**Background**

Machine shops and assembly plants need a floor-standing six-axis industrial robot arm to load machines and handle small parts. Hoses and leads outside the forearm snag on fixtures, so the tool's conduit must run close along the arm and through the flange. The servo cabinet stands apart. We expect to build 3,000 arms a year.

**Goals**

- Payload: 10 kg at the tool flange, with load moments up to 22 N m about the forearm-roll and wrist-bend axes and 10 N m about the flange axis.
- A further 10 kg of user equipment on the elbow.
- Reach from the base axis to the wrist centre: 1,420 mm forward, at least 1,000 mm backward.
- Travel: base ±150°, upper arm 220°, elbow 230°, forearm roll ±170°. With the conduit fitted, wrist bend ±120° and flange ±240°.
- Speed: 170°/s on the first three axes, 360°/s on the next two, 500°/s at the flange.
- Repeatability: ±0.1 mm.

**Constraints**

- Mass at most 145 kg.
- With the wrist straight, forearm and wrist turn inside a radius of 130 mm.
- Floor: four M16 bolts on a 250 mm square.
- Tool: pilot 63 mm, eight M4 threads on a 56 mm circle, one 4 mm dowel hole, and a free centre for a 44 mm conduit.
- Supply: 200 V servo power, tool signals and a 6 mm air hose, all entering at the base; signals and air continue to the elbow.
- IP54, 0 to 45 °C, two-shift duty.
- Every axis holds its load when power fails, and can be pushed by hand once that hold is released.

The maker has machining, gear cutting, grinding, sheet-metal, welding, painting and assembly shops. Its suppliers cover founding, die casting, forging, heat treatment, plastics, rubber, printing, bearings, drives and cables.

**Design reasoning**

**What the joints have to hold**

I start with the link lengths. The shoulder sits 150 mm ahead of the base axis and 450 mm up. The upper arm is 600 mm, and the forearm runs 640 mm ahead of the elbow and 200 mm above it. The reach is 150 + 600 + √(640² + 200²) = 1,420 mm. Leaned fully back, it is 600 + 670 − 150 = 1,120 mm.

The worst static case is the arm stretched level, with 10 kg on the tool and 10 kg on the elbow. I estimate 13 kg for the upper arm, 16 kg for the elbow, 12 kg for the forearm and 3 kg for the wrist. About J2 that gives 13×0.30 + 16×0.72 + 12×1.06 + 3×1.31 + 10×1.49 + 10×0.75 = 54 kg m, or about 530 N m. The same sum about J3 gives about 195 N m.

J1, J2 and J3 get cycloidal reducers, whose own main bearings carry the joint.

- **J2** has a reducer of 165 mm diameter, rated 475 N m and 1,190 N m at peak. Its 8 N m motor drives it at 140:1.
- **J3** has a 2.4 N m motor at 120:1, good for 215 N m continuously after losses.
- **J1** is rated 490 N m, with a peak of 1,225 N m. The stretched arm's inertia is about 75 kg m², so J1 reaches 210°/s in 3.67 × 75 / 1,225 = 0.22 s.

That J1 peak crosses the J2 bearing as a tilting moment. The bearing takes 1,660 N m.

I consider driving the elbow from the shoulder through a parallel link. It would take the 3.9 kg J3 motor off the elbow and save 3.9 × 9.81 × 0.6 = 23 N m at J2. But a parallelogram cannot pass its dead points, so it stays under 180°, and the brief wants 230°. The motor goes on the elbow.

**Keeping the middle free**

A motor on the J1 axis would be simplest, but it would block the cables and force an outside loop that sweeps round the base. I put the motor 100 mm to one side. A 20-tooth pinion drives an 80-tooth hollow gear, and a fixed tube of 40 mm bore passes through gear and reducer. The harness hangs there unsleeved and greased over a free 502 mm, so each wire twists by itself.

At J4 the same need gives a spindle of 77 mm bore in a crossed roller bearing of 100 × 140 × 16 mm. A fixed pipe of 55 mm outside and 50 mm inside guides the 44 mm conduit. The 11 mm ring of space around it takes the wrist motors' leads.

**Two motors beside the conduit**

The J5 and J6 motors could sit behind the elbow and drive through tubes nested round the conduit. Every tube, bearing and gear would then need a bore above 55 mm. I put both motors in line on one side of the forearm instead. Each weighs 1.34 kg, and together they cost 1.34 × 9.81 × (0.45 + 0.28) = 10 N m at J3. No motor cable crosses J5 or J6.

For the reduction, a hollow strain-wave unit with a 50 mm bore would be far wider than the 91 mm wrist barrel. Offset hypoid pairs reduce 16 to 27 times in one mesh and leave the centre open. With spur pairs before them, the ratios are 73 at J4, 66 at J5 and 41.1 at J6. A 1:1 mitre pair turns the J6 drive onto the hollow flange. All three axes use a 0.65 N m motor:

| Axis | Tool load | Continuous | Peak |
|---|---|---|---|
| J4 | 22 N m | 36 N m | 105 N m |
| J5 | 22 N m | 30 N m | 88 N m |
| J6 | 10 N m | 17 N m | 48 N m |

The forearm hangs to one side of the J4 axis. If its centre of mass lies 50 mm out, that adds 12 × 9.81 × 0.05 = 6 N m, and J4 needs 28 N m of its 36.

The hypoid pinions have two threads, with lead angles of 10° and 13.6°, so that the axes can be pushed back through them.

The J6 drive shaft has to pass the J5 motor. A 12 mm shaft leaves 0.9 mm to the motor's side.

**Making the pieces**

Base and turret are grey iron; the links that move with the arm are A356 aluminium. All are sand cast, because their hollow shapes need cores, and get 2.5 mm of stock on most machined faces. The upper arm's shank is a box of about 110 × 60 mm with a section modulus near 48 cm³. At J2's peak it sees 1,190 / 48 = 25 MPa, before local peaks at the core holes. As-cast A356 yields at roughly 80 MPa, and a T6 heat treatment of the castings, which the model's material list does not name yet, about doubles that. J1's peak also bends the shank sideways; that load, together with J2's, is still to be tested.

The thin motor plates are milled from plate, since they are flat and carry motor seats and dowel holes. Gears are 16MnCr5, case-hardened, with ground bores or seats. The hypoid and mitre flanks are polished, and shims set their mesh. The J4 clamp ring, J5 hub, J6 bearing cap and tool flange are turned from C45; the J5 bearing cap is milled from aluminium plate. Brackets and lids are laser-cut steel, bent where needed. Snap-in rings are turned from acetal or PTFE, and gaskets are die-cut. The three encoder caps per arm make 9,000 a year, enough for an injection mould; they get 2 mm walls and 3° of draft.

The nine M8 screws of the J3 carrier bear on one hard steel ring. At 24 kN each, with friction of 0.15 on a 31 mm radius, the joint holds 9 × 24 × 0.15 × 31 = 1,000 N m, against a peak of 612 N m.

**Cables, assembly and service**

Power, signals and air enter through one panel on the base. The harness crosses J2 and J3 in sleeved loops on the arm's outer side, away from the motors, and a sheet cover guards the straight run. Two plug pairs in the elbow part the forearm's harness from the arm's.

Assembly runs upward: base and J1 reducer, turret, then the upper arm with its two reducers, then the elbow. The wrist gearbox is built and shimmed on a bench, joined to the forearm, and the whole is bolted to the J4 spindle from behind. The J1 reducer's carrier screws are driven through a hatch in the base floor.

The wrist motors come out through side covers. Two of each motor's screws stand on long sleeves, so that a key reaches them from behind. Changing the J5 motor means draining the wrist oil first.

**Where it stands against the brief**

The two changes called for below before release are not yet in the model: it still has the 475 N m reducer at J2 and the 66:1 gearing at J5.

- Separate load moments: met, by the table and J4's 28 N m of 36. Flange payload: not yet shown at full stretch. Without the elbow load, J2 holds about 460 N m there against 475 N m, a margin of 3% on estimated masses, so this too waits for the larger J2 reducer called for below. If the J5 and J6 moments add, J5 needs 32 N m, plus the wrist's own weight, against 30 N m continuous; the 88 N m peak covers only short moves. With that weight it is 32 + 3 × 9.81 × 0.04 = 33 N m: missed together. Before release, J5's spur pair must gear down to 75:1 overall, for 30 × 75 / 66 = 34 N m, and with finer teeth, since a wheel with 57 of the present size would strike J6's. That leaves only 1 N m to spare, so the wrist's weight and the gears' losses must still be measured. Also to be worked out are the finer teeth's strength, the pinion's rim round the 9 mm motor shaft and the motor's new place beside the J6 shaft.
- Elbow load: held within J2's peak, but about 530 N m at full stretch exceeds the 475 N m life rating. Missed for continuous work in that pose. Before release, J2 needs a larger reducer, rated at least 1.1 × 530 = 583 N m, since the masses are estimates; its seats grow with it, the rubber stops beside it move out, and its added weight must fit in the 15 kg left under the mass limit.
- Reach: met, 1,420 mm forward and 1,120 mm back.
- Travel: J1 ±170°, J2 250°, J3 258° and J4 ±190°, all met. With the conduit, J5 is limited to ±140°, while J6 keeps its ±360°; conduit sliding and twist are to be tested.
- Speed: met for each axis alone, at 190°/s or more, 400°/s and 600°/s. J5's motion also turns the J6 drive. At 360°/s and 500°/s in the same sense, an even first spur pair would ask 6,400 rpm of the J6 motor, which has 6,000. That pair therefore has 25 teeth on the motor and 23 on the shaft: 6,400 × 23 / 25 = 5,890 rpm, so both speeds are met together too. The two gears are marked with their tooth counts, since they would also mesh if swapped. Above the brief's speeds, the controller must hold J5 and J6 together to 6,000 × 6 / 41.1 = 876°/s.
- Repeatability: to be tested. The J5 mesh has 0.05 mm of play on a 38 mm radius, which is 0.13 mm at the flange if the load reverses. That play does not count on lapping the gears as pairs. Before release, the play of the J4, J6 and mitre meshes and of the spur pairs must be added to it; if the sum is too much, the J5 gears must run truer, so that their shims can close the mesh.
- Mass: met, 130 kg.
- Turning radius: met, 116 mm over the grease plug's head.
- Conduit along the arm: met. It follows the forearm's axis and passes through the flange, but lies open for about 250 mm behind the wrist, where it needs room to bend.
- Floor, tool and supply interfaces: met. The feet have four 18 mm holes on a 250 mm square. The flange has a 63 mm pilot, eight M4 threads on a 56 mm circle, one 4 mm dowel hole and a 50 mm bore. The 200 V power, signals and 6 mm air hose enter at the base panel, and signals and air go on to the elbow.
- Holding without power: met. The brakes give 1,040 N m at J1, 1,120 at J2, 360 at J3, 47 at J4, 43 at J5 and 27 at J6, before losses. The loads are at most 530 N m at J2, 195 at J3, 28 at J4, 33 at J5 and 10 at J6; J1 stands upright and has no weight to hold.
- Pushing by hand: to be tested.
- IP54, temperature, and harness and gear life on two shifts: to be tested. Every gear room is sealed, and the unsealed contacts lie only in the closed base and elbow cable room.

design.py (build123d, millimetres) builds the pieces and their assembly, and ends with product, the parts list, where each made piece names the folder of its shop programs. Part 1 of 5:

FILE: design.py
"""Six-axis industrial arm with a hollow wrist: 10 kg payload, 1,420 mm reach, 130 kg.

In each link's own frame X points forward, Y to the motor side and Z up, with the upper arm upright and the forearm level.
Round pieces lie along Z; their sections are lists of (diameter, z).
"""
import functools
import math
from collections import defaultdict, namedtuple

from build123d import *


# ---------------------------------------------------------------- axes
J2_X, J2_Z = 150, 450
UPPER_ARM, ELBOW_RISE, FOREARM, HAND = 600, 200, 640, 100
POSE = dict(J1=0, J2=-27, J3=8, J4=-18, J5=48, J6=0)
TRAVEL = dict(J1=(-170, 170), J2=(-90, 160), J3=(-185, 73), J4=(-190, 190), J5=(-190, 190), J6=(-360, 360))
SPEED = dict(J1=210, J2=190, J3=210, J4=400, J5=400, J6=600)

# ---------------------------------------------------------------- shop sizes
STOCK = 2.5  # on the machined faces of castings
DRAFT = math.tan(math.radians(1.5))
BLEND = 3  # in the inside corners of castings
PLAY, CLOSE = 0.04, 0.01  # off a pilot's diameter; off a ground one that centres a gear
NIP = 0.2  # a bearing's clamp stands off the housing, so that its screws bear on the ring alone
TIGHT = 0.08  # on a ground steel diameter that is pressed into aluminium and runs warm
SNUG = 0.01  # interference at a rolling bearing's pressed ring: k5 on a shaft, N7 in a bore
EDGE = 0.4  # chamfer on turned edges
LEAD_IN, GLAND_LEAD, GLAND_SLOPE = 0.5, 1.5, math.tan(math.radians(30))  # chamfer on the mouths of seats; the longer one where an O-ring slides in
DRILL_POINT = 140
BACKLASH = 0.08  # off each tooth of the spur gears at the motors
BARB = 0.4  # on acetal and PTFE rings that snap in
GASKET, THICK_GASKET = 0.5, 1  # NBR sheet
DOWEL_SLIP, DOWEL_SLOT, SPRING_PIN = 4.02, 6, 3  # the hole and the length of the slot that 4 m6 dowels slide into; ISO 8752, in drilled holes
PITCH = {3: 0.5, 4: 0.7, 5: 0.8, 6: 1, 8: 1.25, 10: 1.5, 12: 1.75, 20: 1.5}
CLEARANCE = {3: 3.4, 4: 4.5, 5: 5.5, 6: 6.6, 8: 9, 10: 11}  # ISO 273 medium
HEAD = {3: 5.5, 4: 7, 5: 8.5, 6: 10, 8: 13, 10: 16}  # ISO 4762
SOCKET = {3: 2.5, 4: 3, 5: 4, 6: 5, 8: 6, 10: 8}
COUNTERBORE = {3: 6.5, 4: 8, 5: 9.5, 6: 11, 8: 14.5, 10: 22}
SUNK_HEAD = {3: 6.72, 4: 8.96}  # ISO 10642
KEYS = {9: (3, 1.8, 1.4, 8), 12: (4, 2.5, 1.8, 8), 14: (5, 3, 2.3, 14), 15: (5, 3, 2.3, 20), 19: (6, 3.5, 2.8, 20)}  # DIN 6885 by shaft: width, depth in the shaft, depth in the hub, length
AXES = {"+X": ((1, 0, 0), (0, 1, 0)), "-X": ((-1, 0, 0), (0, 1, 0)), "+Y": ((0, 1, 0), (1, 0, 0)), "-Y": ((0, -1, 0), (1, 0, 0)), "+Z": ((0, 0, 1), (1, 0, 0)), "-Z": ((0, 0, -1), (1, 0, 0))}
HERE, OVER = Location(), Rot(180, 0, 0)
CUT, ONLY = Mode.SUBTRACT, Mode.INTERSECT

Cut = namedtuple("Cut", "kind at d depth through cored gland", defaults=(False, 0, False))  # a round cut: drill, tap, ream, sink, cone, bore, seat, groove, or all round a spigot or hub (moat); Z of "at" points out of the metal
Pocket = namedtuple("Pocket", "out floor depth outline cutter")  # a milled face or recess
Bolts = namedtuple("Bolts", "size length grip places sunk", defaults=(False,))  # places lie where the thread begins, Z toward the head
Gear = namedtuple("Gear", "module teeth z0 z1 shift", defaults=(0,))
Ring = namedtuple("Ring", "bore outer width")  # a bearing, seal or washer
Taper = namedtuple("Taper", "bore outer width cone cup")  # a taper roller bearing, with the widths of its rings; z = 0 is the cone's back face
Sheet = namedtuple("Sheet", "thickness outline holes windows bends", defaults=((), ()))  # the flat; what lies left of a bend line folds


# ---------------------------------------------------------------- places and outlines
def spot(axis, level, u=0, v=0):
    """The point at that level of an axis; u and v run along the other two, in the order X, Y, Z."""
    return Vector({"X": (level, u, v), "Y": (u, level, v), "Z": (u, v, level)}[axis[-1]])


def at(axis, level, u=0, v=0, spin=0):
    z_dir, x_dir = AXES[axis]
    return Location(Plane(spot(axis, level, u, v), x_dir, z_dir)) * Rot(0, 0, spin)


def up(z, spin=0):
    return Pos(0, 0, z) * Rot(0, 0, spin)


def point(place, x=0, y=0, z=0):
    return (place * Pos(x, y, z)).position


def way(place, x=0, y=0, z=1):
    return (point(place, x, y, z) - place.position).normalized()


def polar(r, angle, centre=(0, 0)):
    return centre[0] + r * math.cos(math.radians(angle)), centre[1] + r * math.sin(math.radians(angle))


def spaced(count, first=0):
    return [first + 360 * k / count for k in range(count)]


def circle_of(place, pcd, angles):
    return [place * Pos(*polar(pcd / 2, a)) for a in angles]


def row_of(axis, level, spots):
    return [at(axis, level, u, v) for u, v in spots]


def both(half):
    """Half an outline or hole pattern, (u, v) or (u, v, corner radius), and its mirror image about v = 0."""
    return [*half, *((p[0], -p[1], *p[2:]) for p in half[::-1] if p[1])]


def oblong(u0, u1, v0, v1, r=0):
    return [(u0, v0, r), (u1, v0, r), (u1, v1, r), (u0, v1, r)]


def disc(d):
    return oblong(-d / 2, d / 2, -d / 2, d / 2, d / 2)


def octagon(half, corner, r=0, centre=(0, 0)):
    flat = half - corner
    return [(centre[0] + u, centre[1] + v, r) for u, v in both([(half, flat), (flat, half), (-flat, half), (-half, flat)])]


def corners(outline):
    """Each corner of an outline as one point, or as the start, middle and end of its radius."""
    found = []
    for before, (u, v, *r), after in zip(outline[-1:] + outline[:-1], outline, outline[1:] + outline[:1]):
        p = Vector(u, v)
        a, b = ((Vector(*q[:2]) - p).normalized() for q in (before, after))
        half = math.radians(a.get_angle(b)) / 2
        arc = [p + a * (r[0] / math.tan(half)), p + (a + b).normalized() * (r[0] / math.sin(half) - r[0]), p + b * (r[0] / math.tan(half))] if any(r) else [p]
        found.append([(q.X, q.Y) for q in arc])
    return found


def sketch(axis, level, outline):
    runs = [[spot(axis, level, *p) for p in corner] for corner in corners(outline)]
    edges = []
    for run, following in zip(runs, runs[1:] + runs[:1]):
        edges += [Edge.make_three_point_arc(*run)] if len(run) == 3 else []
        edges += [Edge.make_line(run[-1], following[0])] if (run[-1] - following[0]).length > 1e-6 else []
    return Face(Wire(edges))


def stepped(outside, inside=()):
    """The section of a round piece. Each side reads z, diameter, z, diameter, ..., z from the bottom up; a diameter of 0 is solid."""
    sides = [[(d, z) for z0, d, z1 in zip(s[::2], s[1::2], s[2::2]) for z in (z0, z1)] for s in (outside, inside or (outside[0], 0, outside[-1]))]
    return sides[0] + sides[1][::-1]


def ramped(section, corner, by):
    """A section with one corner cut back to a cone of 27 degrees, which leads a seal on: by so much on the diameter, and as long."""
    k, (d, z) = section.index(corner), corner
    ends = [(d + math.copysign(by, p[0] - d), z) if p[1] == z else (d, z + math.copysign(by, p[1] - z)) for p in (section[k - 1], section[k + 1])]
    return [*section[:k], *ends, *section[k + 1:]]


def chamfered(section, edge=EDGE):
    """A section as (radius, z), with its square outer corners broken."""
    points, found = [Vector(d / 2, z) for d, z in section], []
    for before, p, after in zip(points[-1:] + points[:-1], points, points[1:] + points[:1]):
        a, b = before - p, after - p
        square = edge and p.X > 0 and abs(a.dot(b)) < 1e-6 and a.cross(b).Z < 0 and abs(a.X * a.Y) < 1e-6 and min(a.length, b.length) > 2.2 * edge
        found += [p + a.normalized() * edge, p + b.normalized() * edge] if square else [p]
    return [(p.X, p.Y) for p in found]


# ---------------------------------------------------------------- features: each works on the piece that is being built
def softened(solid, axis, levels, edge):
    for level, r in zip(levels, edge if isinstance(edge, tuple) else (edge, edge)):
        if r:
            along = spot(axis, 1)
            solid = solid.fillet(r, [e for e in solid.edges() if all(abs((e @ t).dot(along) - level) < 1e-4 for t in (0, 0.5, 1))])
    return solid


def slab(axis, a, b, outline, edge=0, mode=Mode.ADD):
    """Extrudes an outline from level a to level b; edge rounds the two ends."""
    add(softened(Solid.extrude(sketch(axis, a, outline), spot(axis, b - a)), axis, (a, b), edge), mode=mode)


def boss(axis, a, b, d, centre=(0, 0), edge=0, mode=Mode.ADD):
    add(softened(Solid.make_cylinder(d / 2, abs(b - a), Plane(spot(axis, a, *centre), z_dir=spot(axis, b - a))), axis, (a, b), edge), mode=mode)


def lofted(axis, sections, edge=0, mode=Mode.ADD):
    """Lofts straight through (level, outline) sections."""
    solid = Solid.make_loft([sketch(axis, level, outline).outer_wire() for level, outline in sections], ruled=True)
    add(softened(solid, axis, (sections[0][0], sections[-1][0]), edge), mode=mode)


def blend(r=BLEND):
    """Fillets the line where the last feature meets the piece."""
    fillet(edges(Select.NEW), r)


def tapered(axis, a, b, outline):
    """Two sections of an outline that narrows by the draft from level a to level b."""
    narrow, turn = [], math.copysign(1, sum(p[0] * q[1] - p[1] * q[0] for p, q in zip(outline, outline[1:] + outline[:1])))
    for before, (u, v, *r), after in zip(outline[-1:] + outline[:-1], outline, outline[1:] + outline[:1]):
        sides = [(Vector(*q[:2]) - (u, v)).normalized() for q in (before, after)]
        p = Vector(u, v) + (sides[0] + sides[1]) * (abs(b - a) * DRAFT * turn / sides[1].cross(sides[0]).Z)
        narrow.append((p.X, p.Y, *r))
    return axis, [(a, outline), (b, narrow)]


def spun(points):
    return Solid.revolve(Face(Wire.make_polygon([(r, 0, z) for r, z in points])), 360, Axis.Z)


def turned(section, edge=EDGE, place=HERE, mode=Mode.ADD):
    add(place * spun(chamfered(section, edge)), mode=mode)


def drill_size(cut):
    """Diameter and full depth of the drill that opens a hole."""
    if cut.kind == "tap":
        return round(cut.d - PITCH[cut.d] + 0.01, 1), cut.depth + 2 * PITCH[cut.d]
    return (round(cut.d - (0.2 if cut.d < 13 else 0.5), 1), cut.depth + 1) if cut.kind == "ream" else (cut.d, cut.depth)


def cutter(cut):
    if isinstance(cut, Pocket):
        return Solid.extrude(sketch(cut.out, cut.floor, cut.outline), Vector(AXES[cut.out][0]) * (cut.depth + 0.5))
    r = cut.d / 2
    if cut.kind == "spigot":
        return cut.at * spun([(r - LEAD_IN, 0), (cut.cored / 2, 0), (cut.cored / 2, -cut.depth), (r, -cut.depth), (r, -LEAD_IN)])
    if cut.kind == "moat":
        return cut.at * spun([(r, 0), (cut.cored / 2, 0), (cut.cored / 2, -cut.depth), (r, -cut.depth)])
    wall = [(r, 0), (r, -cut.depth), (0, -cut.depth)]
    if cut.kind == "cone":
        wall = [(r, 0), (0, -r)]
    elif cut.kind == "seat":
        wall = ([(r + GLAND_LEAD * GLAND_SLOPE, 0), (r, -GLAND_LEAD)] if cut.gland else [(r + LEAD_IN, 0), (r, -LEAD_IN)]) + wall[1:]
    elif cut.kind in ("drill", "tap", "ream") and not cut.through:
        d, depth = drill_size(cut)
        wall = wall[:2] + [(d / 2, -cut.depth), (d / 2, -depth)] * (d < cut.d) + [(0, -depth - d / 2 / math.tan(math.radians(DRILL_POINT / 2)))]
    return cut.at * spun([(0, 0), *wall])


def machined(cuts):
    """Takes off the milled faces, then the bores, then the holes."""
    for pocket in (c for c in cuts if isinstance(c, Pocket)):
        add(cutter(pocket), mode=CUT)
    for kinds in (("bore", "spigot", "moat"), ("seat",), ("sink", "cone", "groove"), ("drill", "tap", "ream")):
        if tools := [cutter(c) for c in cuts if isinstance(c, Cut) and c.kind in kinds]:
            add(tools, mode=CUT)


def cored(cuts):
    """The core's share of the bores: each less its stock, running on out of the mouth."""
    for cut in cuts:
        if isinstance(cut, Cut) and cut.cored:
            turned(stepped((-cut.depth + (-2 * STOCK if cut.through else STOCK), cut.cored, 2 * STOCK)), 0, cut.at)


def bore(place, d, depth, kind="bore", through=False):
    """A bore that is cast with stock."""
    return Cut(kind, place, d, depth, through, d - 2 * STOCK)


def gland(place, d, depth, through=True):
    """A seat that is cast with stock, for a spigot with an O-ring round it."""
    return bore(place, d, depth, "seat", through)._replace(gland=True)


def tapped(bolts, through=0, frame=HERE):
    depth = through or round(bolts.length - bolts.grip + 1.5 * PITCH[bolts.size] + 0.1, 1)
    return [Cut("tap", frame.inverse() * p, bolts.size, depth, bool(through)) for p in bolts.places]


def cleared(bolts, sink=0, frame=HERE, span=None, behind=False):
    """Clearance holes over the span of the grip that is this piece's, with counterbores or countersinks; behind: drilled toward the head."""
    low, high = span or (0, bolts.grip)
    places = [frame.inverse() * p for p in bolts.places]
    cuts = [Cut("drill", p * up(low) * OVER if behind else p * up(high), CLEARANCE[bolts.size], high - low, True) for p in places]
    cuts += [Cut("sink", p * up(high + sink), COUNTERBORE[bolts.size], sink) for p in places if sink]
    return cuts + [Cut("cone", p * up(high), SUNK_HEAD[bolts.size], SUNK_HEAD[bolts.size] / 2) for p in places if bolts.sunk]


def dowelled(out, level, spots, depth):
    """For two dowels that stand in the mating piece: a hole, and a slot that points at it and takes up any error in their distance."""
    hole, middle = (Vector(p) for p in spots)
    along = (middle - hole).normalized()
    slot = [(*tuple(middle + along * u + Vector(0, 0, 1).cross(along) * v)[:2], r) for u, v, r in oblong(-DOWEL_SLOT / 2, DOWEL_SLOT / 2, -DOWEL_SLIP / 2, DOWEL_SLIP / 2, 1.8)]
    return [Cut("ream", at(out, level, *spots[0]), DOWEL_SLIP, depth), Pocket(out, level - sum(AXES[out][0]) * depth, depth, slot, 3)]


def sheet_holes(bolts, frame=HERE):
    return [(*tuple((frame.inverse() * p).position)[:2], CLEARANCE[bolts.size]) for p in bolts.places]


def shifted(bolts, place):
    return bolts._replace(places=[place * p for p in bolts.places])


def involute(base, r):
    return math.sqrt((r / base) ** 2 - 1) - math.acos(base / r)


def tip(gear):
    return gear.module * (gear.teeth + 2 + 2 * gear.shift)


def centres(a, b):
    return a.module * (a.teeth + b.teeth) / 2


def toothed(gear):
    """Cuts 20 degree involute teeth, one of them on +X."""
    m, z, pressure = gear.module, gear.teeth, math.radians(20)
    pitch = m * z / 2
    base, root, top = pitch * math.cos(pressure), pitch + m * (gear.shift - 1.25), tip(gear) / 2 + 0.05 * m
    thick = m * (math.pi / 2 + 2 * gear.shift * math.tan(pressure)) - BACKLASH
    start = max(base, root)

    def flank(r, side):
        half = math.degrees(thick / (2 * pitch) + involute(base, pitch) - involute(base, max(r, base)))
        return Vector(*polar(r, 180 / z + side * (180 / z - half)), gear.z0)

    beyond = Vector(*polar(top + m / 2, 180 / z), gear.z0)
    edges = [Edge.make_line(flank(root, -1), flank(root, 1))]
    for side in (1, -1):
        edges += [Edge.make_line(flank(root, side), flank(start, side))] if start > root else []
        edges += [Edge.make_three_point_arc(*(flank(r, side) for r in (start, 0.6 * start + 0.4 * top, top))), Edge.make_line(flank(top, side), beyond)]
    gap = Solid.extrude(Face(Wire(edges)), (0, 0, gear.z1 - gear.z0))
    with PolarLocations(0, z):
        add(gap, mode=CUT)


def keyway(shaft, z0, z1):
    width, _, deep, _ = KEYS[shaft]
    slab("Z", z0, z1, oblong(0, shaft / 2 + deep, -width / 2, width / 2), mode=CUT)


def keyseat(shaft, start, toward=1, side="+X"):
    """A key's seat, from start out through the shaft's end."""
    width, deep, _, length = KEYS[shaft]
    return Pocket(side, AXES[side][0][0] * (shaft / 2 - deep), deep, oblong(-width / 2, width / 2, *sorted((start, start + toward * (length + width + 1))), width / 2), width - 0.5)


def bend_allowance(sheet, angle=90):
    return math.radians(abs(angle)) * sheet.thickness * 1.38  # inner radius of one thickness, k = 0.38


def setback(thickness):
    """From a square bend's line to the flange's outer face."""
    return 2 * thickness - bend_allowance(Sheet(thickness, (), ())) / 2


def folded(sheet):
    """Cuts the flat and bends it."""
    t, far = sheet.thickness, 1000
    piece = Solid.extrude(sketch("Z", 0, sheet.outline), (0, 0, t))
    piece = piece.cut(*(Pos(u, v) * Solid.make_cylinder(d / 2, t) for u, v, d in sheet.holes), *(Solid.extrude(sketch("Z", 0, w), (0, 0, t)) for w in sheet.windows))
    flanges = []
    for a, b, angle in sheet.bends:
        line, width = Location(Plane(a, Vector(b) - Vector(a), (0, 0, 1))), bend_allowance(sheet, angle)
        past = [line * Pos(-1, y, -t) * Solid.make_box(math.dist(a, b) + 2, far, 3 * t) for y in (-width / 2, width / 2)]
        hinge = Axis(point(line, 0, -width / 2, 2 * t if angle > 0 else -t), way(line, math.copysign(1, angle), 0, 0))
        flanges += [s.translate(way(line, 0, -1, 0) * width).rotate(hinge, abs(angle)) for s in (piece & past[1]).solids()]
        piece = piece.cut(past[0])
        ends = [f for f in piece.faces() if all(abs(point(line.inverse(), *v).Y + width / 2) < 1e-4 for v in f.vertices())]
        flanges += [Solid.revolve(f, abs(angle), hinge) for f in ends]
    add([*piece.solids(), *flanges])


def casting(skin, room=None):
    with BuildPart() as part:
        add(skin)
        if room:
            add(room, mode=CUT)
    return part.part


def round_piece(section, cuts=(), edge=EDGE):
    with BuildPart() as part:
        turned(section, edge)
        machined(cuts)
    return part.part


def sheet_piece(sheet, cuts=()):
    with BuildPart() as part:
        folded(sheet)
        machined(cuts)
    return part.part


# ================================================================ bought units
# Servo motors: the flange face at z = 0, the shaft along +Z, the sockets on +X.
Motor = namedtuple("Motor", "side corner length flange back pilot pilot_high pcd bolt shaft collar shaft_end screw")
LARGE = Motor(side=130, corner=38, length=160, flange=11, back=8, pilot=110, pilot_high=5, pcd=145, bolt=8, shaft=19, collar=8, shaft_end=58, screw=5)
MEDIUM = Motor(side=90, corner=27.5, length=130, flange=9, back=6, pilot=80, pilot_high=4, pcd=100, bolt=6, shaft=14, collar=6, shaft_end=36, screw=4)
SMALL = Motor(side=60, corner=17, length=97, flange=6, back=22, pilot=50, pilot_high=3, pcd=70, bolt=4, shaft=9, collar=10, shaft_end=27.5, screw=3)
FLANGE_CORNER, BEARING_FLOAT = 6, 0.5
CORD, SQUEEZED, GROOVE, THIN_CORD = 2, 1.5, 2.65, 1  # O-rings: cord, groove depth, groove width; the cord in the wrist
ENCODER_PLATE, ENCODER_HALF, ENCODER_NOTCH, ENCODER_D, ENCODER_HIGH = 8, 44, 29, 60, 16
ENCODER_SOCKET = at("+X", 42, 0, 8)
POWER_SOCKET, BRAKE_SOCKET, MEDIUM_SOCKET = at("+X", 78, 0, -133), at("+X", 74, 0, -24), at("+X", 48, 0, -100)
SMALL_SOCKETS = [at("+X", SMALL.side / 2, y, -42) for y in (-6.5, 6.5)]  # motor, encoder
FLAT_SOCKETS = [(8, 12), (6, 16)]  # wide, long: the motor's is the wider and the encoder's the longer, so that neither takes the other's plug
FACE_RING, FACE_CORD, FACE_GROOVE = 53, 1.5, Ring(52.6, 56.6, 1.15)  # a small motor's O-ring lies under its flange, and leaves the short pilot its whole length
FLAT_SOCKET_HIGH, FLAT_PLUG_HIGH, FLAT_PLUG_TAIL = 2, 11, at("-Y", -13, 0, 6.5)  # the small motors' flat sealed plugs: they mate along -Z, and the cable leaves along -Y
Plug = namedtuple("Plug", "thread nut body reach tail")  # angled round plugs: they mate along -Z, and the cable leaves along +X
POWER_PLUG, BRAKE_PLUG, MOTOR_PLUG, ENCODER_PLUG = Plug(23, 33, 26, 40, 55), Plug(17, 22, 17, 30, 30), Plug(17, 21, 17, 25, 34), Plug(12, 16, 14, 22, 32)
PLUG_THREAD = 8


def motor_bolts(motor, place, length):
    return Bolts(motor.bolt, length, motor.flange, circle_of(place * OVER, motor.pcd, spaced(4, 45)))


def sealed_seat(mouth, d, depth, core, cord=CORD):
    """A pilot's bore, and the step at its mouth for the O-ring."""
    step = SQUEEZED * cord / CORD
    return [Cut("bore", mouth, d + 2 * GROOVE * cord / CORD, step), Cut("seat", mouth * up(-step), d, depth - step, False, core)]


def motor_seat(motor, place, depth):
    if motor == SMALL:
        return [Cut("seat", place * OVER, motor.pilot, depth), Cut("moat", place * OVER, FACE_GROOVE.bore, FACE_GROOVE.width, cored=FACE_GROOVE.outer)]
    return sealed_seat(place * OVER, motor.pilot, depth, motor.pilot - 2 * STOCK)


def motor_seal(motor):
    """The oil seal in a motor's nose"""
    return Ring(motor.shaft + 3, motor.shaft + 13, motor.pilot_high + 1)


def motor_inside(motor):
    """Bore, rotor and bearing diameters, and the levels of front bearing, stack, brake and rear bearing"""
    frame = motor.length - motor.back
    return round(0.88 * motor.side), round(0.54 * motor.side), 2 * motor.shaft + 8, [-round(f * frame) for f in (0.03, 0.11, 0.17, 0.62, 0.7, 0.88)]


def flat_socket(wide, long):
    """With a catch at each end for its plug's latch."""
    return Solid.extrude(sketch("Z", 0, oblong(-wide / 2, wide / 2, -long / 2, long / 2, 1)), (0, 0, FLAT_SOCKET_HIGH)).fuse(Solid.extrude(sketch("Z", FLAT_SOCKET_HIGH, oblong(-2, 2, -long / 2 - BARB, long / 2 + BARB)), (0, 0, -1)))


def make_motor_frame(motor):
    inner, _, bearing, z = motor_inside(motor)
    half, end = motor.side / 2, motor.back - motor.length
    with BuildPart() as part:
        slab("Z", end, -motor.flange, octagon(half, motor.corner, 2))
        slab("Z", -motor.flange, 0, octagon(half, FLANGE_CORNER))
        turned(stepped((-1, motor.pilot - PLAY, motor.pilot_high)))
        for socket, plug in {LARGE: [(POWER_SOCKET, POWER_PLUG), (BRAKE_SOCKET, BRAKE_PLUG)], MEDIUM: [(MEDIUM_SOCKET, MOTOR_PLUG)], SMALL: []}[motor]:
            x, _, level = socket.position
            slab("X", half - 1, x, octagon(plug.nut / 2 + 1, 2, 0, (0, level)))
            turned(stepped((-1, plug.thread, PLUG_THREAD)), place=socket)
        for socket, size in zip(SMALL_SOCKETS * (motor == SMALL), FLAT_SOCKETS):
            add(socket * flat_socket(*size))
        turned(stepped((end, motor.shaft + 5, z[5] - (z[0] - z[1]) - BEARING_FLOAT, bearing, z[5], inner, z[1], bearing, z[0], motor_seal(motor).outer, motor.pilot_high)), 0, mode=CUT)
        machined(cleared(motor_bolts(motor, HERE, 0)))
    return part.part


def make_motor_stator(motor):
    inner, rotor, _, z = motor_inside(motor)
    return round_piece(stepped((z[3] - 4, inner - 6, z[3], inner, z[2], inner - 6, z[2] + 4), (z[3] - 4, rotor + 1, z[2] + 4)))


def make_motor_rotor(motor):
    _, rotor, _, z = motor_inside(motor)
    width, deep, _, length = KEYS[motor.shaft]
    with BuildPart() as part:
        turned(stepped((motor.back - motor.length - 4, motor.shaft + 3, z[3], rotor, z[2], motor.shaft + 3, motor.collar, motor.shaft, motor.shaft_end)))
        slab("X", motor.shaft / 2 - deep, motor.shaft, oblong(-width / 2, width / 2, motor.collar + KEY_GAP, motor.collar + KEY_GAP + length, width / 2), mode=CUT)
        machined([shaft_thread(motor)])
    return part.part


def shaft_thread(motor):
    return Cut("tap", up(motor.shaft_end), motor.screw, 3 * motor.screw)


def make_motor_bearing(motor):
    _, _, bearing, z = motor_inside(motor)
    return make_washer(Ring(motor.shaft + 3, bearing, z[0] - z[1]))


def make_motor_brake(motor):
    inner, _, _, z = motor_inside(motor)
    return round_piece(stepped((z[5], inner, z[4] - 6, inner - 10, z[4] - 3, inner - 4, z[4]), (z[5], motor.shaft + 3.5, z[4])))


def make_motor_back(motor):
    with BuildPart() as part:
        slab("Z", -motor.length, motor.back - motor.length, octagon(motor.side / 2, motor.corner, 2), (1, 0))
        boss("Z", 1.5 - motor.length, motor.back - motor.length, 0.8 * motor.side if motor == SMALL else motor.shaft + 5, mode=CUT)
    return part.part


def make_small_encoder():
    low = 2 - SMALL.length
    return round_piece(stepped((low, 40, low + 12, 0.8 * SMALL.side, low + 20), (low, 0, low + 15, SMALL.shaft + 4, low + 20)))


def make_encoder(motor):
    """The absolute encoder of the three large motors; its plate's top is z = 0, and on J1 and J2 the plate's corners are notched."""
    x, _, z = ENCODER_SOCKET.position
    notch = [(ENCODER_HALF, ENCODER_NOTCH, 5), (ENCODER_NOTCH, ENCODER_NOTCH, 8), (ENCODER_NOTCH, ENCODER_HALF, 5)]
    with BuildPart() as part:
        slab("Z", -ENCODER_PLATE, 0, both([*notch, *((-u, v, r) for u, v, r in notch[::-1])]) if motor == LARGE else octagon(ENCODER_HALF, 25, 4))
        boss("Z", 0, ENCODER_HIGH, ENCODER_D, edge=(0, 1))
        slab("Z", 0, 2 * z, oblong(0, x, -z, z))
        turned(stepped((-1, ENCODER_PLUG.thread, PLUG_THREAD)), place=ENCODER_SOCKET)
        machined(tapped(CAP_BOLTS, ENCODER_PLATE))
    return part.part


def make_plug(plug):
    with BuildPart() as part:
        turned(stepped((0, plug.nut - 1, 0.35 * plug.reach, plug.body, plug.reach - 1)))
        slab("Z", 0.35 * plug.reach, 0.55 * plug.reach, [polar(plug.nut / 2, a) for a in spaced(8, 22.5)])
        boss("Z", 0, PLUG_THREAD, plug.thread, mode=CUT)
        half = plug.body / 2 + 0.5
        slab("Y", -half, half, oblong(-half, half, plug.reach - half, plug.reach + half, 0.7 * half), 0.6 * half)
        turned(stepped((0, plug.body - 1, 0.42 * plug.tail, plug.body + 3, 0.7 * plug.tail, plug.body - 4, plug.tail)), place=at("+X", 0, 0, plug.reach))
    return part.part


def make_flat_plug(wide, long):
    with BuildPart() as part:
        slab("Z", 0, FLAT_PLUG_HIGH, oblong(-6, 6, -10, 10, 2), (0, 1.5))
        turned(stepped((-5, 7.5, 0)), place=FLAT_PLUG_TAIL)
        add(flat_socket(wide, long), mode=CUT)
    return part.part


Reducer = namedtuple("Reducer", "outer spigot carrier bore nose flange0 flange1 end top pins pin_circle pin throw eccentric sun planet case_bolts carrier_bolts")


def threes(spread):
    return [a + k * spread for a in spaced(3, 60) for k in (-1, 0, 1)]


J1_REDUCER = Reducer(222, 182, 176, 54, 6, 6, 51, 60, 58, 52, 172, 6, 1.2, 28, Gear(1.25, 61, 59, 69), Gear(1.25, 37, 60, 68),
                     Bolts(8, 50, 34, circle_of(up(51), 204, spaced(10)[1:])), Bolts(10, 30, 16, circle_of(OVER, 130, threes(22))))
J2_REDUCER = Reducer(165, 138, 122, 32, 4, 18, 40, 50, 56, 40, 128, 5, 1.15, 25, Gear(1.25, 12, 56, 68, 0.35), Gear(1.25, 42, 58, 66, -0.35),
                     Bolts(6, 35, 22, circle_of(up(40) * OVER, 152, spaced(16, 11.25))), Bolts(10, 30, 14, circle_of(OVER, 84, threes(24))))
J3_REDUCER = Reducer(133, 112, 96, 26, 4, 18, 38, 48, 52, 40, 102, 4.4, 0.9, 20, Gear(1, 14, 52, 63, 0.3), Gear(1, 42, 54, 61, -0.3),
                     Bolts(5, 30, 20, circle_of(up(38) * OVER, 123, spaced(16, 11.25))), Bolts(8, 30, 15, circle_of(OVER, 62, threes(26))))
CARRIER_PILOT = 2.5
CAGE, MAIN_BEARING, DISC, DISC_LEVELS = (18, 38.5), 8, 9, (19, 28.5)  # the room between the carrier's flanges, and what lies beside and in it
CRANK, CRANK_SPLINE = 14, 11
CENTRE_BEARING = Ring(55, 72, 9)  # 6811
J1_DOWEL = Pos(102, 0, J1_REDUCER.flange1)


def crank_spots(unit, first=0):
    return [polar(centres(unit.sun, unit.planet), a) for a in spaced(3, first)]


def make_reducer_case(unit):
    low, high = CAGE
    nose = (unit.nose, unit.spigot) if unit.nose < unit.flange0 else ()
    groove = unit.flange1 + 3
    with BuildPart() as part:
        turned(stepped((*nose, unit.flange0, unit.outer, unit.flange1, unit.spigot - PLAY, groove, unit.spigot - 2 * SQUEEZED, groove + GROOVE, unit.spigot - PLAY, unit.end),
                       (unit.nose, unit.carrier + 8, low - MAIN_BEARING, unit.pin_circle, unit.end)))
        with Locations((0, 0, (low + high) / 2)), PolarLocations(unit.pin_circle / 2, unit.pins):
            Cylinder(unit.pin / 2, high - low - 1)
        machined(tapped(unit.case_bolts) + [Cut("ream", J1_DOWEL, 8, 10)] if unit == J1_REDUCER else cleared(unit.case_bolts))
    return part.part


def make_reducer_carrier(unit):
    low, high = CAGE
    ring = unit.carrier - 11
    with BuildPart() as part:
        turned(stepped((0, unit.carrier - PLAY, low - MAIN_BEARING - 0.2, unit.pin_circle - 18.2, low), (0, unit.bore, low)))
        turned(stepped((high, unit.pin_circle - 18.2, unit.top), (high, unit.bore, unit.top)))
        for post in crank_spots(unit, 60):
            boss("Z", low, high, unit.eccentric - 2 * unit.throw - 1, post)
        for crank in crank_spots(unit):
            boss("Z", 2.5 * (unit == J1_REDUCER), unit.top, CRANK + 0.1, crank, mode=CUT)
        turned(stepped((0, ring + GROOVE, SQUEEZED), (0, ring - GROOVE, SQUEEZED)), 0, mode=CUT)
        machined(tapped(unit.carrier_bolts, low - 0.5))
        if unit == J1_REDUCER:
            machined([Cut("seat", up(unit.top), CENTRE_BEARING.outer, CENTRE_BEARING.width), Cut("bore", up(unit.top), 67, CENTRE_BEARING.width + 1), gland(OVER, unit.bore, low), *tapped(TUBE_BOLTS)])
    return part.part


def make_reducer_bearing(unit):
    return make_washer(Ring(unit.pin_circle - 18, unit.pin_circle, MAIN_BEARING))


def make_reducer_seal(unit):
    return make_lip_seal(Ring(unit.carrier - PLAY, unit.carrier + 8, 3.5))


def make_reducer_crank(unit):
    with BuildPart() as part:
        turned(stepped((3, CRANK, unit.planet.z0, CRANK_SPLINE, unit.planet.z1 + 1)))
        for z, side in zip(DISC_LEVELS, (1, -1)):
            boss("Z", z, z + DISC, unit.eccentric - 0.2, (side * unit.throw, 0))
    return part.part


def make_reducer_gear(unit):
    gear = unit.planet
    with BuildPart() as part:
        turned(stepped((gear.z0, tip(gear), gear.z1), (gear.z0, CRANK_SPLINE, gear.z1 - 1, 0.55 * tip(gear), gear.z1)), 0)
        toothed(gear)
    return part.part


def make_reducer_disc(unit):
    """A cycloidal disc with one lobe fewer than the case has pins."""
    n, r, e, steps = unit.pins, unit.pin_circle / 2, unit.throw, (0, 0.04, 0.1, 0.2, 0.35, 0.5, 0.65, 0.8, 0.9, 0.96, 1)

    def rim(lobe):
        a = 360 * lobe / (n - 1)
        outward = (Vector(polar(r, a)) - Vector(polar(e * n, n * a))).normalized()
        return Vector(polar(r, a)) - Vector(polar(e, n * a)) - outward * (unit.pin / 2 + 0.15)

    with BuildPart() as part:
        extrude(Face(Wire([Edge.make_spline([rim(k + s) for s in steps]) for k in range(n - 1)])), DISC, (0, 0, 1))
        with Locations(*crank_spots(unit), *crank_spots(unit, 60)):
            Hole(unit.eccentric / 2)
        Hole(unit.bore / 2 + 1)
    return part.part


# Standard parts.
KEY_GAP = 0.2  # between a key and the shoulder behind it
B6800, B7001 = Ring(10, 19, 5), Ring(12, 28, 8)  # ISO 15, deep groove and angular contact
B30202, B32904 = Taper(15, 35, 11.75, 11, 10), Taper(20, 37, 12, 12, 9)  # ISO 355
J4_BEARING, J5_BEARING, J6_BEARING = Ring(100, 140, 16), Ring(50, 80, 13), Ring(70, 86, 8)  # crossed rollers
J1_SEAL, J4_SEAL, WRIST_SEAL, J6_SEAL = Ring(45, 60, 8), Ring(105, 120, 7), Ring(55, 63, 5), Ring(72, 82, 7)
SHAFT_SEAL = Ring(12, 16, 3)
RACES = {"inner": (0, 0.32), "cage": (0.33, 0.67), "outer": (0.68, 1), "outer with cage": (0.33, 1)}  # shares of a bearing's section; the rolling elements are one ring
END_WASHERS = {9: Ring(3.2, 12, 1.5), 12: Ring(3.2, 16, 1.5), 15: Ring(4.3, 22, 2.5), 19: Ring(5.3, 28, 3)}  # by shaft
# Each shim is picked at assembly, to a hundredth, for the mesh or the preload that it sets; these are the middle thicknesses.
SHIMS = {"J4 ring shim": Ring(100.1, 120, 0.3), "J4 pinion shim": Ring(12.1, 18, 1), "J5 ring shim": Ring(50.1, 62, 0.3), "Cross shaft shim": Ring(15.1, 21, 0.3),
         "Pinion front shim": Ring(32, 36.9, 0.5), "Pinion rear shim": Ring(32, 36.9, 2)}
J4_RING_SHIM, J4_PINION_SHIM, J5_RING_SHIM, CROSS_SHIM, FRONT_SHIM, REAR_SHIM = (shim.width for shim in SHIMS.values())
CIRCLIP, CIRCLIP_GROOVE = Ring(32, 39, 1.5), 1.6  # DIN 472 for a 37 bore, as it lies in its groove
BONDED = 1
BONDED_SEALS = {5: Ring(5.1, 9, BONDED), 6: Ring(6.1, 11, BONDED), 8: Ring(8.1, 14, BONDED)}  # self-centring: the lip holds the ring on its bolt
LOCK_WASHERS = {5: Ring(5.3, 10, 0.6), 6: Ring(6.4, 11, 0.7)}  # DIN 6798 A, pressed flat and without their teeth
Buffer = namedtuple("Buffer", "d high stud length")
J2_BUFFER, J3_BUFFER = Buffer(32, 30, 12, 18), Buffer(26, 28, 10, 15)
STANDOFF_HIGH, STANDOFF_STUD = 22, 10
AIR_COUPLING = (14, 17, 14, 17)  # thread, head, height, length behind
ANGLED_OUT, ANGLED_BEHIND, ANGLED_BODY, ANGLED_TAIL = 13, 10, 11, 16  # the air outlet and the tool socket, which are fitted from behind
LEAD_HOLE, GROMMET_GRIP = 16, 12.6
MOUNT_HIGH, MOUNT_FLOOR, MOUNT_REACH = 6, 2, 11


def make_screw(size, length, sunk=False):
    with BuildPart() as part:
        if sunk:
            turned([(0, -length), (size, -length), (size, (size - SUNK_HEAD[size]) / 2), (SUNK_HEAD[size], 0), (0, 0)], size / 10)
        else:
            turned(stepped((-length, size, 0, HEAD[size], size)), size / 10)
        with BuildSketch(Plane.XY.offset(0 if sunk else size)):
            RegularPolygon((2 if sunk else SOCKET[size]) / 2, 6, major_radius=False)
        extrude(amount=-0.55 * size, mode=CUT)
    return part.part


def make_dowel(d, length):
    return round_piece(stepped((0, d, length)))


def make_spring_pin(length):
    """ISO 8752, as it sits in its hole."""
    with BuildPart() as part:
        turned(stepped((0, SPRING_PIN, length), (0, 0.6 * SPRING_PIN, length)), 0.2)
        slab("Z", 0, length, oblong(0, SPRING_PIN, -0.2, 0.2), mode=CUT)
    return part.part


def make_key(shaft, square=False):
    """A parallel key as it lies in its shaft, from z = 0."""
    width, deep, _, length = KEYS[shaft]
    with BuildPart() as part:
        slab("X", shaft / 2 - deep, shaft / 2 - deep + width, oblong(-width / 2, width / 2, 0, length, 0 if square else width / 2))
    return part.part


def ring_section(ring):
    return stepped((0, ring.outer, ring.width), (0, ring.bore, ring.width))


def make_washer(ring):
    return round_piece(ring_section(ring), edge=0.2)


def make_race(ring, which, groove=0):
    """The inner ring, the caged rolling elements or the outer ring of a bearing; groove: how far the balls run in the inner ring, on the diameter."""
    d = [ring.bore + f * (ring.outer - ring.bore) for f in (*RACES[which], RACES["outer"][0])]
    z0, z1 = (0.4, ring.width - 0.4) if which == "cage" else (0, ring.width)
    rim = 0.4 + groove
    inside = (0, d[2], rim, d[0] - groove, z1 - rim, d[2], z1) if which == "outer with cage" else (z0, d[0], z1)
    outside = (0, d[1], rim - PLAY, d[1] - groove, z1 - rim + PLAY, d[1], z1) if groove and which == "inner" else (z0, d[1], z1)
    return round_piece(stepped(outside, inside), edge=0.3)


def make_taper_race(taper, which):
    """The cone, the caged rollers or the cup of a taper roller bearing."""
    def race(share, slope, z):
        return taper.bore + (share - slope * z / taper.width) * (taper.outer - taper.bore), z

    mouth, end = taper.width - taper.cup, taper.cone - 0.5
    return round_piece({"cone": [race(0.36, 0.16, 0), race(0.36, 0.16, taper.cone), (taper.bore, taper.cone), (taper.bore, 0)],
                        "rollers": [race(0.875, 0.24, mouth), race(0.875, 0.24, end), race(0.365, 0.16, end), race(0.365, 0.16, mouth)],
                        "cup": [(taper.outer, mouth), (taper.outer, taper.width), race(0.88, 0.24, taper.width), race(0.88, 0.24, mouth)]}[which], edge=0.3)


def make_circlip():
    with BuildPart() as part:
        turned(stepped((0, CIRCLIP.outer, CIRCLIP.width), (0, CIRCLIP.bore, CIRCLIP.width)), 0)
        slab("Z", 0, CIRCLIP.width, oblong(0, CIRCLIP.outer, -6, 6), mode=CUT)
        for lug in both([polar(CIRCLIP.bore / 2, 26)]):
            boss("Z", 0, CIRCLIP.width, 5, lug)
            boss("Z", 0, CIRCLIP.width, 2.5, lug, mode=CUT)
    return part.part


def make_lip_seal(ring):
    d, outer, w = ring
    k = min(1, (outer - d) / 10)
    return round_piece([(d + 2 * k, 0), (outer, 0), (outer, w), (outer - 2.5 * k, w), (outer - 2.5 * k, 1.5), (d + 4.5 * k, 1.5), (d + 3.5 * k, w - 0.5), (d, w - 0.5), (d, w - 1.5)], edge=0.3)


def make_o_ring(inner, cord=CORD):
    with BuildPart() as part:
        Torus((inner + cord) / 2, cord / 2)
    return part.part


def make_buffer(buffer):
    with BuildPart() as part:
        boss("Z", 0, buffer.high, buffer.d, edge=(0, 3))
        boss("Z", -buffer.length, 0, buffer.stud)
        slab("Z", buffer.high - 5, buffer.high, [polar(3.5, a) for a in spaced(6)], mode=CUT)
    return part.part


def make_standoff():
    with BuildPart() as part:
        slab("Z", 0, STANDOFF_HIGH, [polar(4.6, a) for a in spaced(6)])
        boss("Z", -STANDOFF_STUD, 0, 5)
        boss("Z", STANDOFF_HIGH - 10, STANDOFF_HIGH, 5, mode=CUT)
    return part.part


def make_tie_mount():
    """A screwed saddle: the cable lies along X over its bridge."""
    with BuildPart() as part:
        slab("Z", 0, MOUNT_FLOOR, oblong(-5, 6, -4.5, 4.5, 1))
        slab("Z", 0, MOUNT_HIGH, oblong(MOUNT_REACH - 5.5, MOUNT_REACH + 5.5, -4.5, 4.5, 1))
        slab("Y", -5, 5, oblong(MOUNT_REACH - 3, MOUNT_REACH + 3, 1, MOUNT_HIGH - 2), mode=CUT)
        boss("Z", 0, MOUNT_FLOOR, CLEARANCE[4], mode=CUT)
    return part.part


def make_sight_glass(long, collar, high):
    with BuildPart() as part:
        turned(stepped((-long, 20, 0, collar, 2)))
        slab("Z", 2, high, [(*polar(collar / 2 - 0.5, a), 1) for a in spaced(6)])
        boss("Z", high - 1.5, high, collar - 11, mode=CUT)
    return part.part


def make_bulkhead(thread, head, out, behind):
    """A straight air coupling: its head stands on z = 0."""
    with BuildPart() as part:
        turned(stepped((-behind, thread, 1, head - 4, out)))
        slab("Z", 0, 4, [(*polar(head / 2 + 1, a), 1) for a in spaced(6)])
        boss("Z", 5, out, head - 9, mode=CUT)
    return part.part


def make_angled_bulkhead(thread):
    """Its collar bears on z = 0, and the hose or cable leaves along +X."""
    with BuildPart() as part:
        turned(stepped((-ANGLED_BEHIND - ANGLED_BODY / 2, ANGLED_BODY, -3, thread, ANGLED_OUT)))
        slab("Z", -4, 0, [(*polar(thread / 2 + 3.5, a), 1) for a in spaced(6)])
        boss("X", 0, ANGLED_TAIL, ANGLED_BODY - 1.5, (0, -ANGLED_BEHIND), (0, 1))
        boss("Z", 3, ANGLED_OUT, thread - 5, mode=CUT)
    return part.part


def make_grommet(grip, lip, bore):
    return round_piece(stepped((-grip - lip, LEAD_HOLE + 1, -grip, LEAD_HOLE, 0, LEAD_HOLE + 1.5 * lip, lip), (-grip - lip, bore, lip)))


def make_lock_nut(thread):
    with BuildPart() as part:
        slab("Z", 0, 3, [polar(thread / 2 + 3.5, a) for a in spaced(6)])
        boss("Z", 0, 3, thread, mode=CUT)
    return part.part


# The 24 B bulkhead housing with two levers, and the battery holder: z = 0 is the panel's outer face, their long side lies along Y.
HOUSING_WINDOW, HOUSING_HOLES, HOUSING_FLANGE, HOUSING_HIGH, INSERT_BEHIND = oblong(-17.5, 17.5, -56, 56, 3), both([(16, 65), (-16, 65)]), 4, 28, 12
MODULE_PITCH, MODULES = 14.6, {"signals": (4, 9, 4), "brakes": (3, 4, 10), "J5 and J6": (2, 4, 16), "J3 and J4": (2, 4, 16), "J2": (1, 4, 40), "J1": (1, 4, 40)}  # from below: rows, contacts in a row, amps
MODULE_AT = {name: Pos(0, (k - (len(MODULES) - 1) / 2) * MODULE_PITCH) for k, name in enumerate(MODULES)}
CELL_D, CELL_LONG, CELLS = 26.2, 50, both([(13.5, 13.5), (-13.5, 13.5)])  # IEC LR14
HOLDER_HALF, HOLDER_DEEP, HOLDER_FLANGE, HOLDER_RIM, HOLDER_HOLES = 29.5, 44, 4, 9, both([(24, 34.5), (-24, 34.5)])


def make_connector_housing():
    with BuildPart() as part:
        slab("Z", 0, HOUSING_FLANGE, oblong(-21.5, 21.5, -70, 70, 4))
        slab("Z", 0, HOUSING_HIGH, oblong(-21, 21, -59.5, 59.5, 5))
        for side in (1, -1):
            lever = [(side * y, z, 3) for y, z in ((18, 12), (48, 8), (58, 18), (46, 34), (36, 41), (27, 36), (30, 26), (18, 22))]
            slab("X", 21, 24, lever)
            slab("X", -24, -21, lever)
            boss("X", -23, 23, 9, (side * 36, 35))
            boss("X", -26, 26, 7, (side * 24, 17))
        slab("Z", 0, HOUSING_HIGH, HOUSING_WINDOW, mode=CUT)
        with Locations(*HOUSING_HOLES):
            Hole(CLEARANCE[4] / 2)
    return part.part


def make_connector_insert():
    """The hinged frame, whose earth contact leads, with its six modules."""
    with BuildPart() as part:
        slab("Z", 1, HOUSING_HIGH - 4, HOUSING_WINDOW)
        slab("Z", -INSERT_BEHIND, 1, oblong(-16, 16, -52, 52, 2))
        for name, (rows, contacts, amps) in MODULES.items():
            y, pin = MODULE_AT[name].position.Y, round(0.5 * math.sqrt(amps), 1)
            slab("Z", 10, HOUSING_HIGH, oblong(-15, 15, y - 6.3, y + 6.3, 1), mode=CUT)
            with Locations((0, y, 15)), GridLocations(28 / contacts, 11 / rows, contacts, rows):
                Box(pin, pin, 10)
    return part.part


def make_battery_holder():
    with BuildPart() as part:
        slab("Z", -HOLDER_DEEP, HOLDER_RIM, oblong(-HOLDER_HALF, HOLDER_HALF, -HOLDER_HALF, HOLDER_HALF, 6))
        slab("Z", 0, HOLDER_FLANGE, oblong(-32, 32, -39.5, 39.5, 5))
        slab("Z", -HOLDER_DEEP - 4, -HOLDER_DEEP, oblong(-20, -8, -6, 6, 1))  # its fuse
        for cell in CELLS:
            boss("Z", HOLDER_RIM - CELL_LONG, HOLDER_RIM, CELL_D + 0.3, cell, mode=CUT)
        with Locations(*HOLDER_HOLES):
            Hole(CLEARANCE[4] / 2)
        machined([Cut("tap", up(HOLDER_RIM), 4, 10)])
    return part.part


def make_battery_lid():
    with BuildPart() as part:
        slab("Z", HOLDER_RIM, HOLDER_RIM + 4, oblong(-HOLDER_HALF, HOLDER_HALF, -HOLDER_HALF, HOLDER_HALF, 6), (0, 2))
        Hole(CLEARANCE[4] / 2)
    return part.part


def make_cell():
    return round_piece(stepped((-CELL_LONG / 2, CELL_D, CELL_LONG / 2 - 1.5, 7.5, CELL_LONG / 2)))


# ================================================================ encoder cap
CAP_HALF, CAP_CORNER, CAP_HIGH, CAP_WALL, CAP_DRAFT = 38, 24.5, 22, 2, math.tan(math.radians(3))
CAP_NOSE, CAP_NOSE_HALF, CAP_RECESS = 41.5, 19, 0.5
CAP_BOLTS = Bolts(3, 8, CAP_WALL, circle_of(HERE, 80, spaced(4, 45)))


def cap_outline(inset, r):
    """Eight-sided, with a nose over the encoder's socket."""
    half, nose = CAP_HALF - inset, CAP_NOSE_HALF - inset
    flat = half * (1 - CAP_CORNER / CAP_HALF)
    return both([(CAP_NOSE - inset, nose, r), (half + flat - nose, nose, 2), (flat, half, r), (-flat, half, r), (-half, flat, r)])


def cap_cup(wall, r):
    lofted("Z", [(z, cap_outline(wall + z * CAP_DRAFT, r + 1)) for z in (0, CAP_HIGH - wall)], (0, r))


def cap_skin():
    with BuildPart() as part:
        cap_cup(0, 3)
        slab("Z", CAP_HIGH - CAP_RECESS, CAP_HIGH, oblong(-20, -4, -23, 23, 4), mode=CUT)  # for the label
        slab("Z", 0, CAP_WALL, octagon(CAP_HALF + 2, 17.5, 4))
    return part.part


def cap_room():
    """The hollow, the notch for the encoder's socket and the screw holes."""
    z = ENCODER_SOCKET.position.Z
    with BuildPart() as part:
        cap_cup(CAP_WALL, 1)
        slab("X", 0, CAP_NOSE + 1, [(-z - 1.2, 0), (z + 1.2, 0), (z + 0.3, 2 * z + 0.3), (-z - 0.3, 2 * z + 0.3)])
        add([cutter(c) for c in cleared(CAP_BOLTS)])
    return part.part


def make_encoder_cap():
    return casting(cap_skin(), cap_room())


# ================================================================ base
FOOT_HALF, FOOT_PITCH, FOOT_HOLE, FOOT_THICK, FOOT_INNER, BASE_RELIEF = 141.5, 250, 18, 17, 55, 8  # four M16 floor bolts
BASE_TOP, BASE_WALL, BASE_CEILING, BASE_CONE_X, BASE_REAR = 211, 10, 197.5, 31, -97
BASE_WIDE, BASE_NARROW = 129, 101
J1_FACE = 216
J1_FRAME = up(J1_FACE)
PANEL_THICK = 4
PANEL_FRAME = at("-X", BASE_REAR, spin=180)  # X to the robot's right, Y up
PANEL_SCREWS = [(s * u, v) for s in (1, -1) for u, v in ((89, 36), (78, 120), (67, 202))]
PANEL_BOLTS = Bolts(5, 12, PANEL_THICK + THICK_GASKET, [PANEL_FRAME * Pos(*p, -THICK_GASKET) for p in PANEL_SCREWS])
CONNECTOR_AT, HOLDER_AT, AIR_INLET_AT = (32, 130), (-38, 84), (-32, 160)
CONNECTOR_FRAME, HOLDER_FRAME, AIR_INLET_FRAME = (PANEL_FRAME * Pos(*p, PANEL_THICK) for p in (CONNECTOR_AT, HOLDER_AT, AIR_INLET_AT))
CONNECTOR_BOLTS = Bolts(4, 8, HOUSING_FLANGE, [CONNECTOR_FRAME * Pos(*p) for p in HOUSING_HOLES])
HOLDER_BOLTS = Bolts(4, 8, HOLDER_FLANGE, [HOLDER_FRAME * Pos(*p) for p in HOLDER_HOLES])
PANEL_EARTH = Bolts(5, 8, LOCK_WASHERS[5].width, [PANEL_FRAME * Pos(*p) * OVER for p in ((0, 186), (63, 62))])  # for the earth splice and for the screens
BASE_WINDOW = [(-81, 43, 10), (81, 43, 10), (59, 199, 4), (-59, 199, 4)]
FIXTURE_HOLES = both([(-125, 85), (92, 132), (132, 92)])  # screw the feet to the mill's table
EARTH_BOLT = Bolts(6, 10, LOCK_WASHERS[6].width, [at("+Y", 120.5, -66, 56)])

BASE_FLOOR, HATCH, BOTTOM_D, BOTTOM_RECESS = 20, 158, 190, 2  # the J1 screws are driven through the hatch in the floor, and a cover shuts it
BOTTOM_FRAME = at("-Z", BASE_RELIEF + BOTTOM_RECESS)
BOTTOM_BOLTS = Bolts(4, 8, 2 + THICK_GASKET, circle_of(BOTTOM_FRAME, 176, spaced(8, 22.5)))
BOTTOM_COVER = Sheet(BOTTOM_BOLTS.grip - THICK_GASKET, disc(BOTTOM_D), sheet_holes(BOTTOM_BOLTS))
BOTTOM_GASKET = Sheet(THICK_GASKET, disc(BOTTOM_D), [(0, 0, HATCH), *BOTTOM_COVER.holes])
BASE_CUTS = [
    Pocket("-Z", 0, STOCK, oblong(-170, 170, -170, 170), 50),
    Pocket("+Z", J1_FACE + CARRIER_PILOT, STOCK, oblong(-125, 125, -125, 125), 20),
    Pocket("-X", BASE_REAR + THICK_GASKET, STOCK + 7, oblong(-145, 145, 24, 240), 20),
    Cut("sink", EARTH_BOLT.places[0] * up(4), 18, 4),
    Cut("seat", up(J1_FACE + CARRIER_PILOT), J1_REDUCER.carrier, CARRIER_PILOT),
    *(Cut("drill", p, FOOT_HOLE, FOOT_THICK, True) for p in circle_of(OVER, FOOT_PITCH * math.sqrt(2), spaced(4, 45))),
    *(Cut("sink", p, 2 * FOOT_HOLE, 3) for p in circle_of(up(FOOT_THICK + 1), FOOT_PITCH * math.sqrt(2), spaced(4, 45))),
    *(Cut("drill", p, CLEARANCE[6], FOOT_THICK, True) for p in row_of("-Z", 0, FIXTURE_HOLES)),
    *cleared(shifted(J1_REDUCER.carrier_bolts, J1_FRAME), STOCK, behind=True), *tapped(PANEL_BOLTS), *tapped(EARTH_BOLT, 10),
    Cut("bore", at("-Z", BASE_RELIEF), BOTTOM_D + 2, BOTTOM_RECESS), *tapped(BOTTOM_BOLTS),
]


def base_section(z, wall=0):
    half = BASE_WIDE + (BASE_NARROW - BASE_WIDE) * (z - BASE_RELIEF) / (BASE_TOP - BASE_RELIEF) - wall
    return z, both([(BASE_CONE_X + half, half, half - 1), (BASE_REAR - STOCK + 2 * wall - (BASE_TOP - z) * DRAFT, half, 25 - wall)])


@functools.cache
def base_skin():
    """Half a cone in front, with a flat on it, and flat sides running back to the panel's face."""
    top = J1_FACE + CARRIER_PILOT + STOCK
    with BuildPart() as part:
        lofted("Z", [base_section(BASE_RELIEF), base_section(BASE_TOP)], (0, 4))
        for sx in (1, -1):
            for sy in (1, -1):
                lofted(*tapered("Z", -STOCK, FOOT_THICK, oblong(sx * FOOT_INNER, sx * FOOT_HALF, sy * FOOT_INNER, sy * FOOT_HALF, 16)), (0, 2))
        slab("Y", -FOOT_HALF, FOOT_HALF, [(FOOT_HALF - 0.2, -STOCK), (200, -STOCK), (200, BASE_TOP), (FOOT_HALF - 5.8, BASE_TOP)], mode=CUT)
        turned([(0, BASE_TOP - 1), (J1_REDUCER.carrier + 12, BASE_TOP - 1), (J1_REDUCER.carrier + 10, top), (0, top)], 0)
        blend()
        lofted(*tapered("Z", 140, BASE_TOP + 6, oblong(80, FOOT_HALF - 4, -15, 15, 4)), (0, 3))  # the lug of the optional J1 stop
    return part.part


@functools.cache
def base_room():
    with BuildPart() as part:
        lofted("Z", [base_section(BASE_FLOOR, BASE_WALL), base_section(BASE_CEILING, BASE_WALL)], 3)
        boss("Z", 0, BASE_FLOOR + 1, HATCH)
        lofted("Z", [base_section(-30, BASE_WALL), base_section(BASE_RELIEF, BASE_WALL)])
        slab("Z", -40, BASE_TOP, oblong(FOOT_HALF - 4 - BASE_WALL, 200, -BASE_WIDE, BASE_WIDE), mode=CUT)
        boss("Z", BASE_CEILING - 1, J1_FACE + 30, 90)
        slab("X", BASE_REAR - 70, BASE_REAR + 30, BASE_WINDOW)
    return part.part


def make_base():
    with BuildPart() as part:
        add(casting(base_skin(), base_room()))
        machined(BASE_CUTS)
    return part.part


BRACKET_THICK, TONGUE = 4, 16  # cable brackets, and the width of the tongues that ties go round
SETBACK = setback(BRACKET_THICK)
BASE_BRACKET_FRAME = PANEL_FRAME * Pos(CONNECTOR_AT[0], 52) * Rot(0, 180, 0)
BASE_BRACKET_BOLTS = Bolts(4, 8, BRACKET_THICK, [BASE_BRACKET_FRAME * Pos(u, 0) for u in (-7, 7)])
BASE_BRACKET = Sheet(BRACKET_THICK, [(v, u, r) for u, v, r in both([(-7, 14, 3), (6, 14, 3), (9, TONGUE / 2, 2), (76, TONGUE / 2, 3)])], [(u, 0, CLEARANCE[4]) for u in (-7, 7)], (), [((-20, 18), (20, 18), 90)])
CONNECTOR_PANEL = Sheet(PANEL_THICK, [(-98, 28, 6), (98, 28, 6), (74, 209, 6), (-74, 209, 6)], [*((*p, CLEARANCE[5]) for p in PANEL_SCREWS), (*AIR_INLET_AT, 14.3)],
                        [[(CONNECTOR_AT[0] + u, CONNECTOR_AT[1] + v, r) for u, v, r in HOUSING_WINDOW], [(HOLDER_AT[0] + u, HOLDER_AT[1] + v, r) for u, v, r in oblong(-30, 30, -30, 30, 6)]])
PANEL_GASKET = Sheet(THICK_GASKET, CONNECTOR_PANEL.outline, sheet_holes(PANEL_BOLTS, PANEL_FRAME), [BASE_WINDOW])
CONNECTOR_PANEL_CUTS = [cut for bolts in (CONNECTOR_BOLTS, HOLDER_BOLTS, BASE_BRACKET_BOLTS, PANEL_EARTH) for cut in tapped(bolts, PANEL_THICK, PANEL_FRAME)]
RATING_PLATE_FRAME = Location(Plane((-10, BASE_WIDE, BASE_RELIEF), (-1, 0, 0), (0, BASE_TOP - BASE_RELIEF, BASE_WIDE - BASE_NARROW)))
RATING_PLATE = Sheet(0.5, oblong(-32, 32, 6, 33, 1), ())


def make_connector_panel():
    return sheet_piece(CONNECTOR_PANEL, CONNECTOR_PANEL_CUTS)


def make_panel_gasket():
    return sheet_piece(PANEL_GASKET)


def make_bottom_cover():
    return sheet_piece(BOTTOM_COVER)


def make_bottom_gasket():
    return sheet_piece(BOTTOM_GASKET)


def make_rating_plate():
    return sheet_piece(RATING_PLATE)


def make_base_cable_bracket():
    return sheet_piece(BASE_BRACKET)


# ================================================================ J1: cable tube, centre gear and pinion, in the reducer's and the motor's frames
TUBE_BORE, TUBE_FLANGE, TUBE_TOP, TUBE_GROOVE = 40, 4, 117, 3
TUBE_BOLTS = Bolts(4, 10, TUBE_FLANGE, circle_of(OVER, 66, spaced(4, 45)))
CABLE_TUBE = ramped(stepped((-TUBE_FLANGE, 76, 0, J1_REDUCER.bore - PLAY, TUBE_GROOVE, J1_REDUCER.bore - 2 * SQUEEZED, TUBE_GROOVE + GROOVE, J1_REDUCER.bore - PLAY, 9, J1_SEAL.bore, TUBE_TOP),
                            (-TUBE_FLANGE, TUBE_BORE, TUBE_TOP)), (J1_SEAL.bore, TUBE_TOP), 3.2)
CABLE_TUBE_CUTS = cleared(TUBE_BOLTS)
# A bell-mouthed bush snaps into each end of the tube, whose face is its z = 0. A slit sponge round the harness turns with it in the bush's groove, keeps it on the axis and shuts the tube.
BUSH_BORE, BUSH_BARB, SPONGE_Z, SPONGE = 30, 24, 5, Ring(18, 36, 10)
BUSH_FRAMES = [up(-TUBE_FLANGE), up(TUBE_TOP) * OVER]
TUBE_GROOVES = [Cut("groove", frame * up(BUSH_BARB - 0.1) * OVER, TUBE_BORE + 3 * BARB, GROOVE) for frame in BUSH_FRAMES]
TUBE_BUSH = [*stepped((-4, 44, 0, TUBE_BORE - 0.2, BUSH_BARB, TUBE_BORE + 2 * BARB, BUSH_BARB + 0.8))[:-2], (TUBE_BORE - 0.6, BUSH_BARB + 2.4),
             (SPONGE.outer, BUSH_BARB + 2.4), (SPONGE.outer, 20), (BUSH_BORE, 17), (BUSH_BORE, 3), (BUSH_BORE + 1.5, 0), (BUSH_BORE + 5, -2.5), (BUSH_BORE + 11, -4)]
SPONGE_GROOVE = Cut("groove", up(SPONGE_Z) * OVER, SPONGE.outer, SPONGE.width)
CABLE_SPONGE = Sheet(SPONGE.width, disc(SPONGE.outer), [(0, 0, SPONGE.bore)])
J1_WHEEL, J1_PINION = Gear(2, 80, 83, 94), Gear(2, 20, 49, 62)
CENTRE_SEATS = (J1_REDUCER.top - CENTRE_BEARING.width, 96)
CENTRE_GEAR = stepped((CENTRE_SEATS[0], CENTRE_BEARING.bore + SNUG, J1_REDUCER.top, 60, J1_REDUCER.sun.z0, tip(J1_REDUCER.sun), J1_REDUCER.sun.z1, 70, J1_WHEEL.z0, tip(J1_WHEEL), J1_WHEEL.z1, 60,
                       CENTRE_SEATS[1], CENTRE_BEARING.bore + SNUG, CENTRE_SEATS[1] + CENTRE_BEARING.width), (CENTRE_SEATS[0], 47, CENTRE_SEATS[1] + CENTRE_BEARING.width))
J1_PINION_BLANK = stepped((LARGE.collar, 32, J1_PINION.z0, tip(J1_PINION), J1_PINION.z1), (LARGE.collar, LARGE.shaft, J1_PINION.z1))
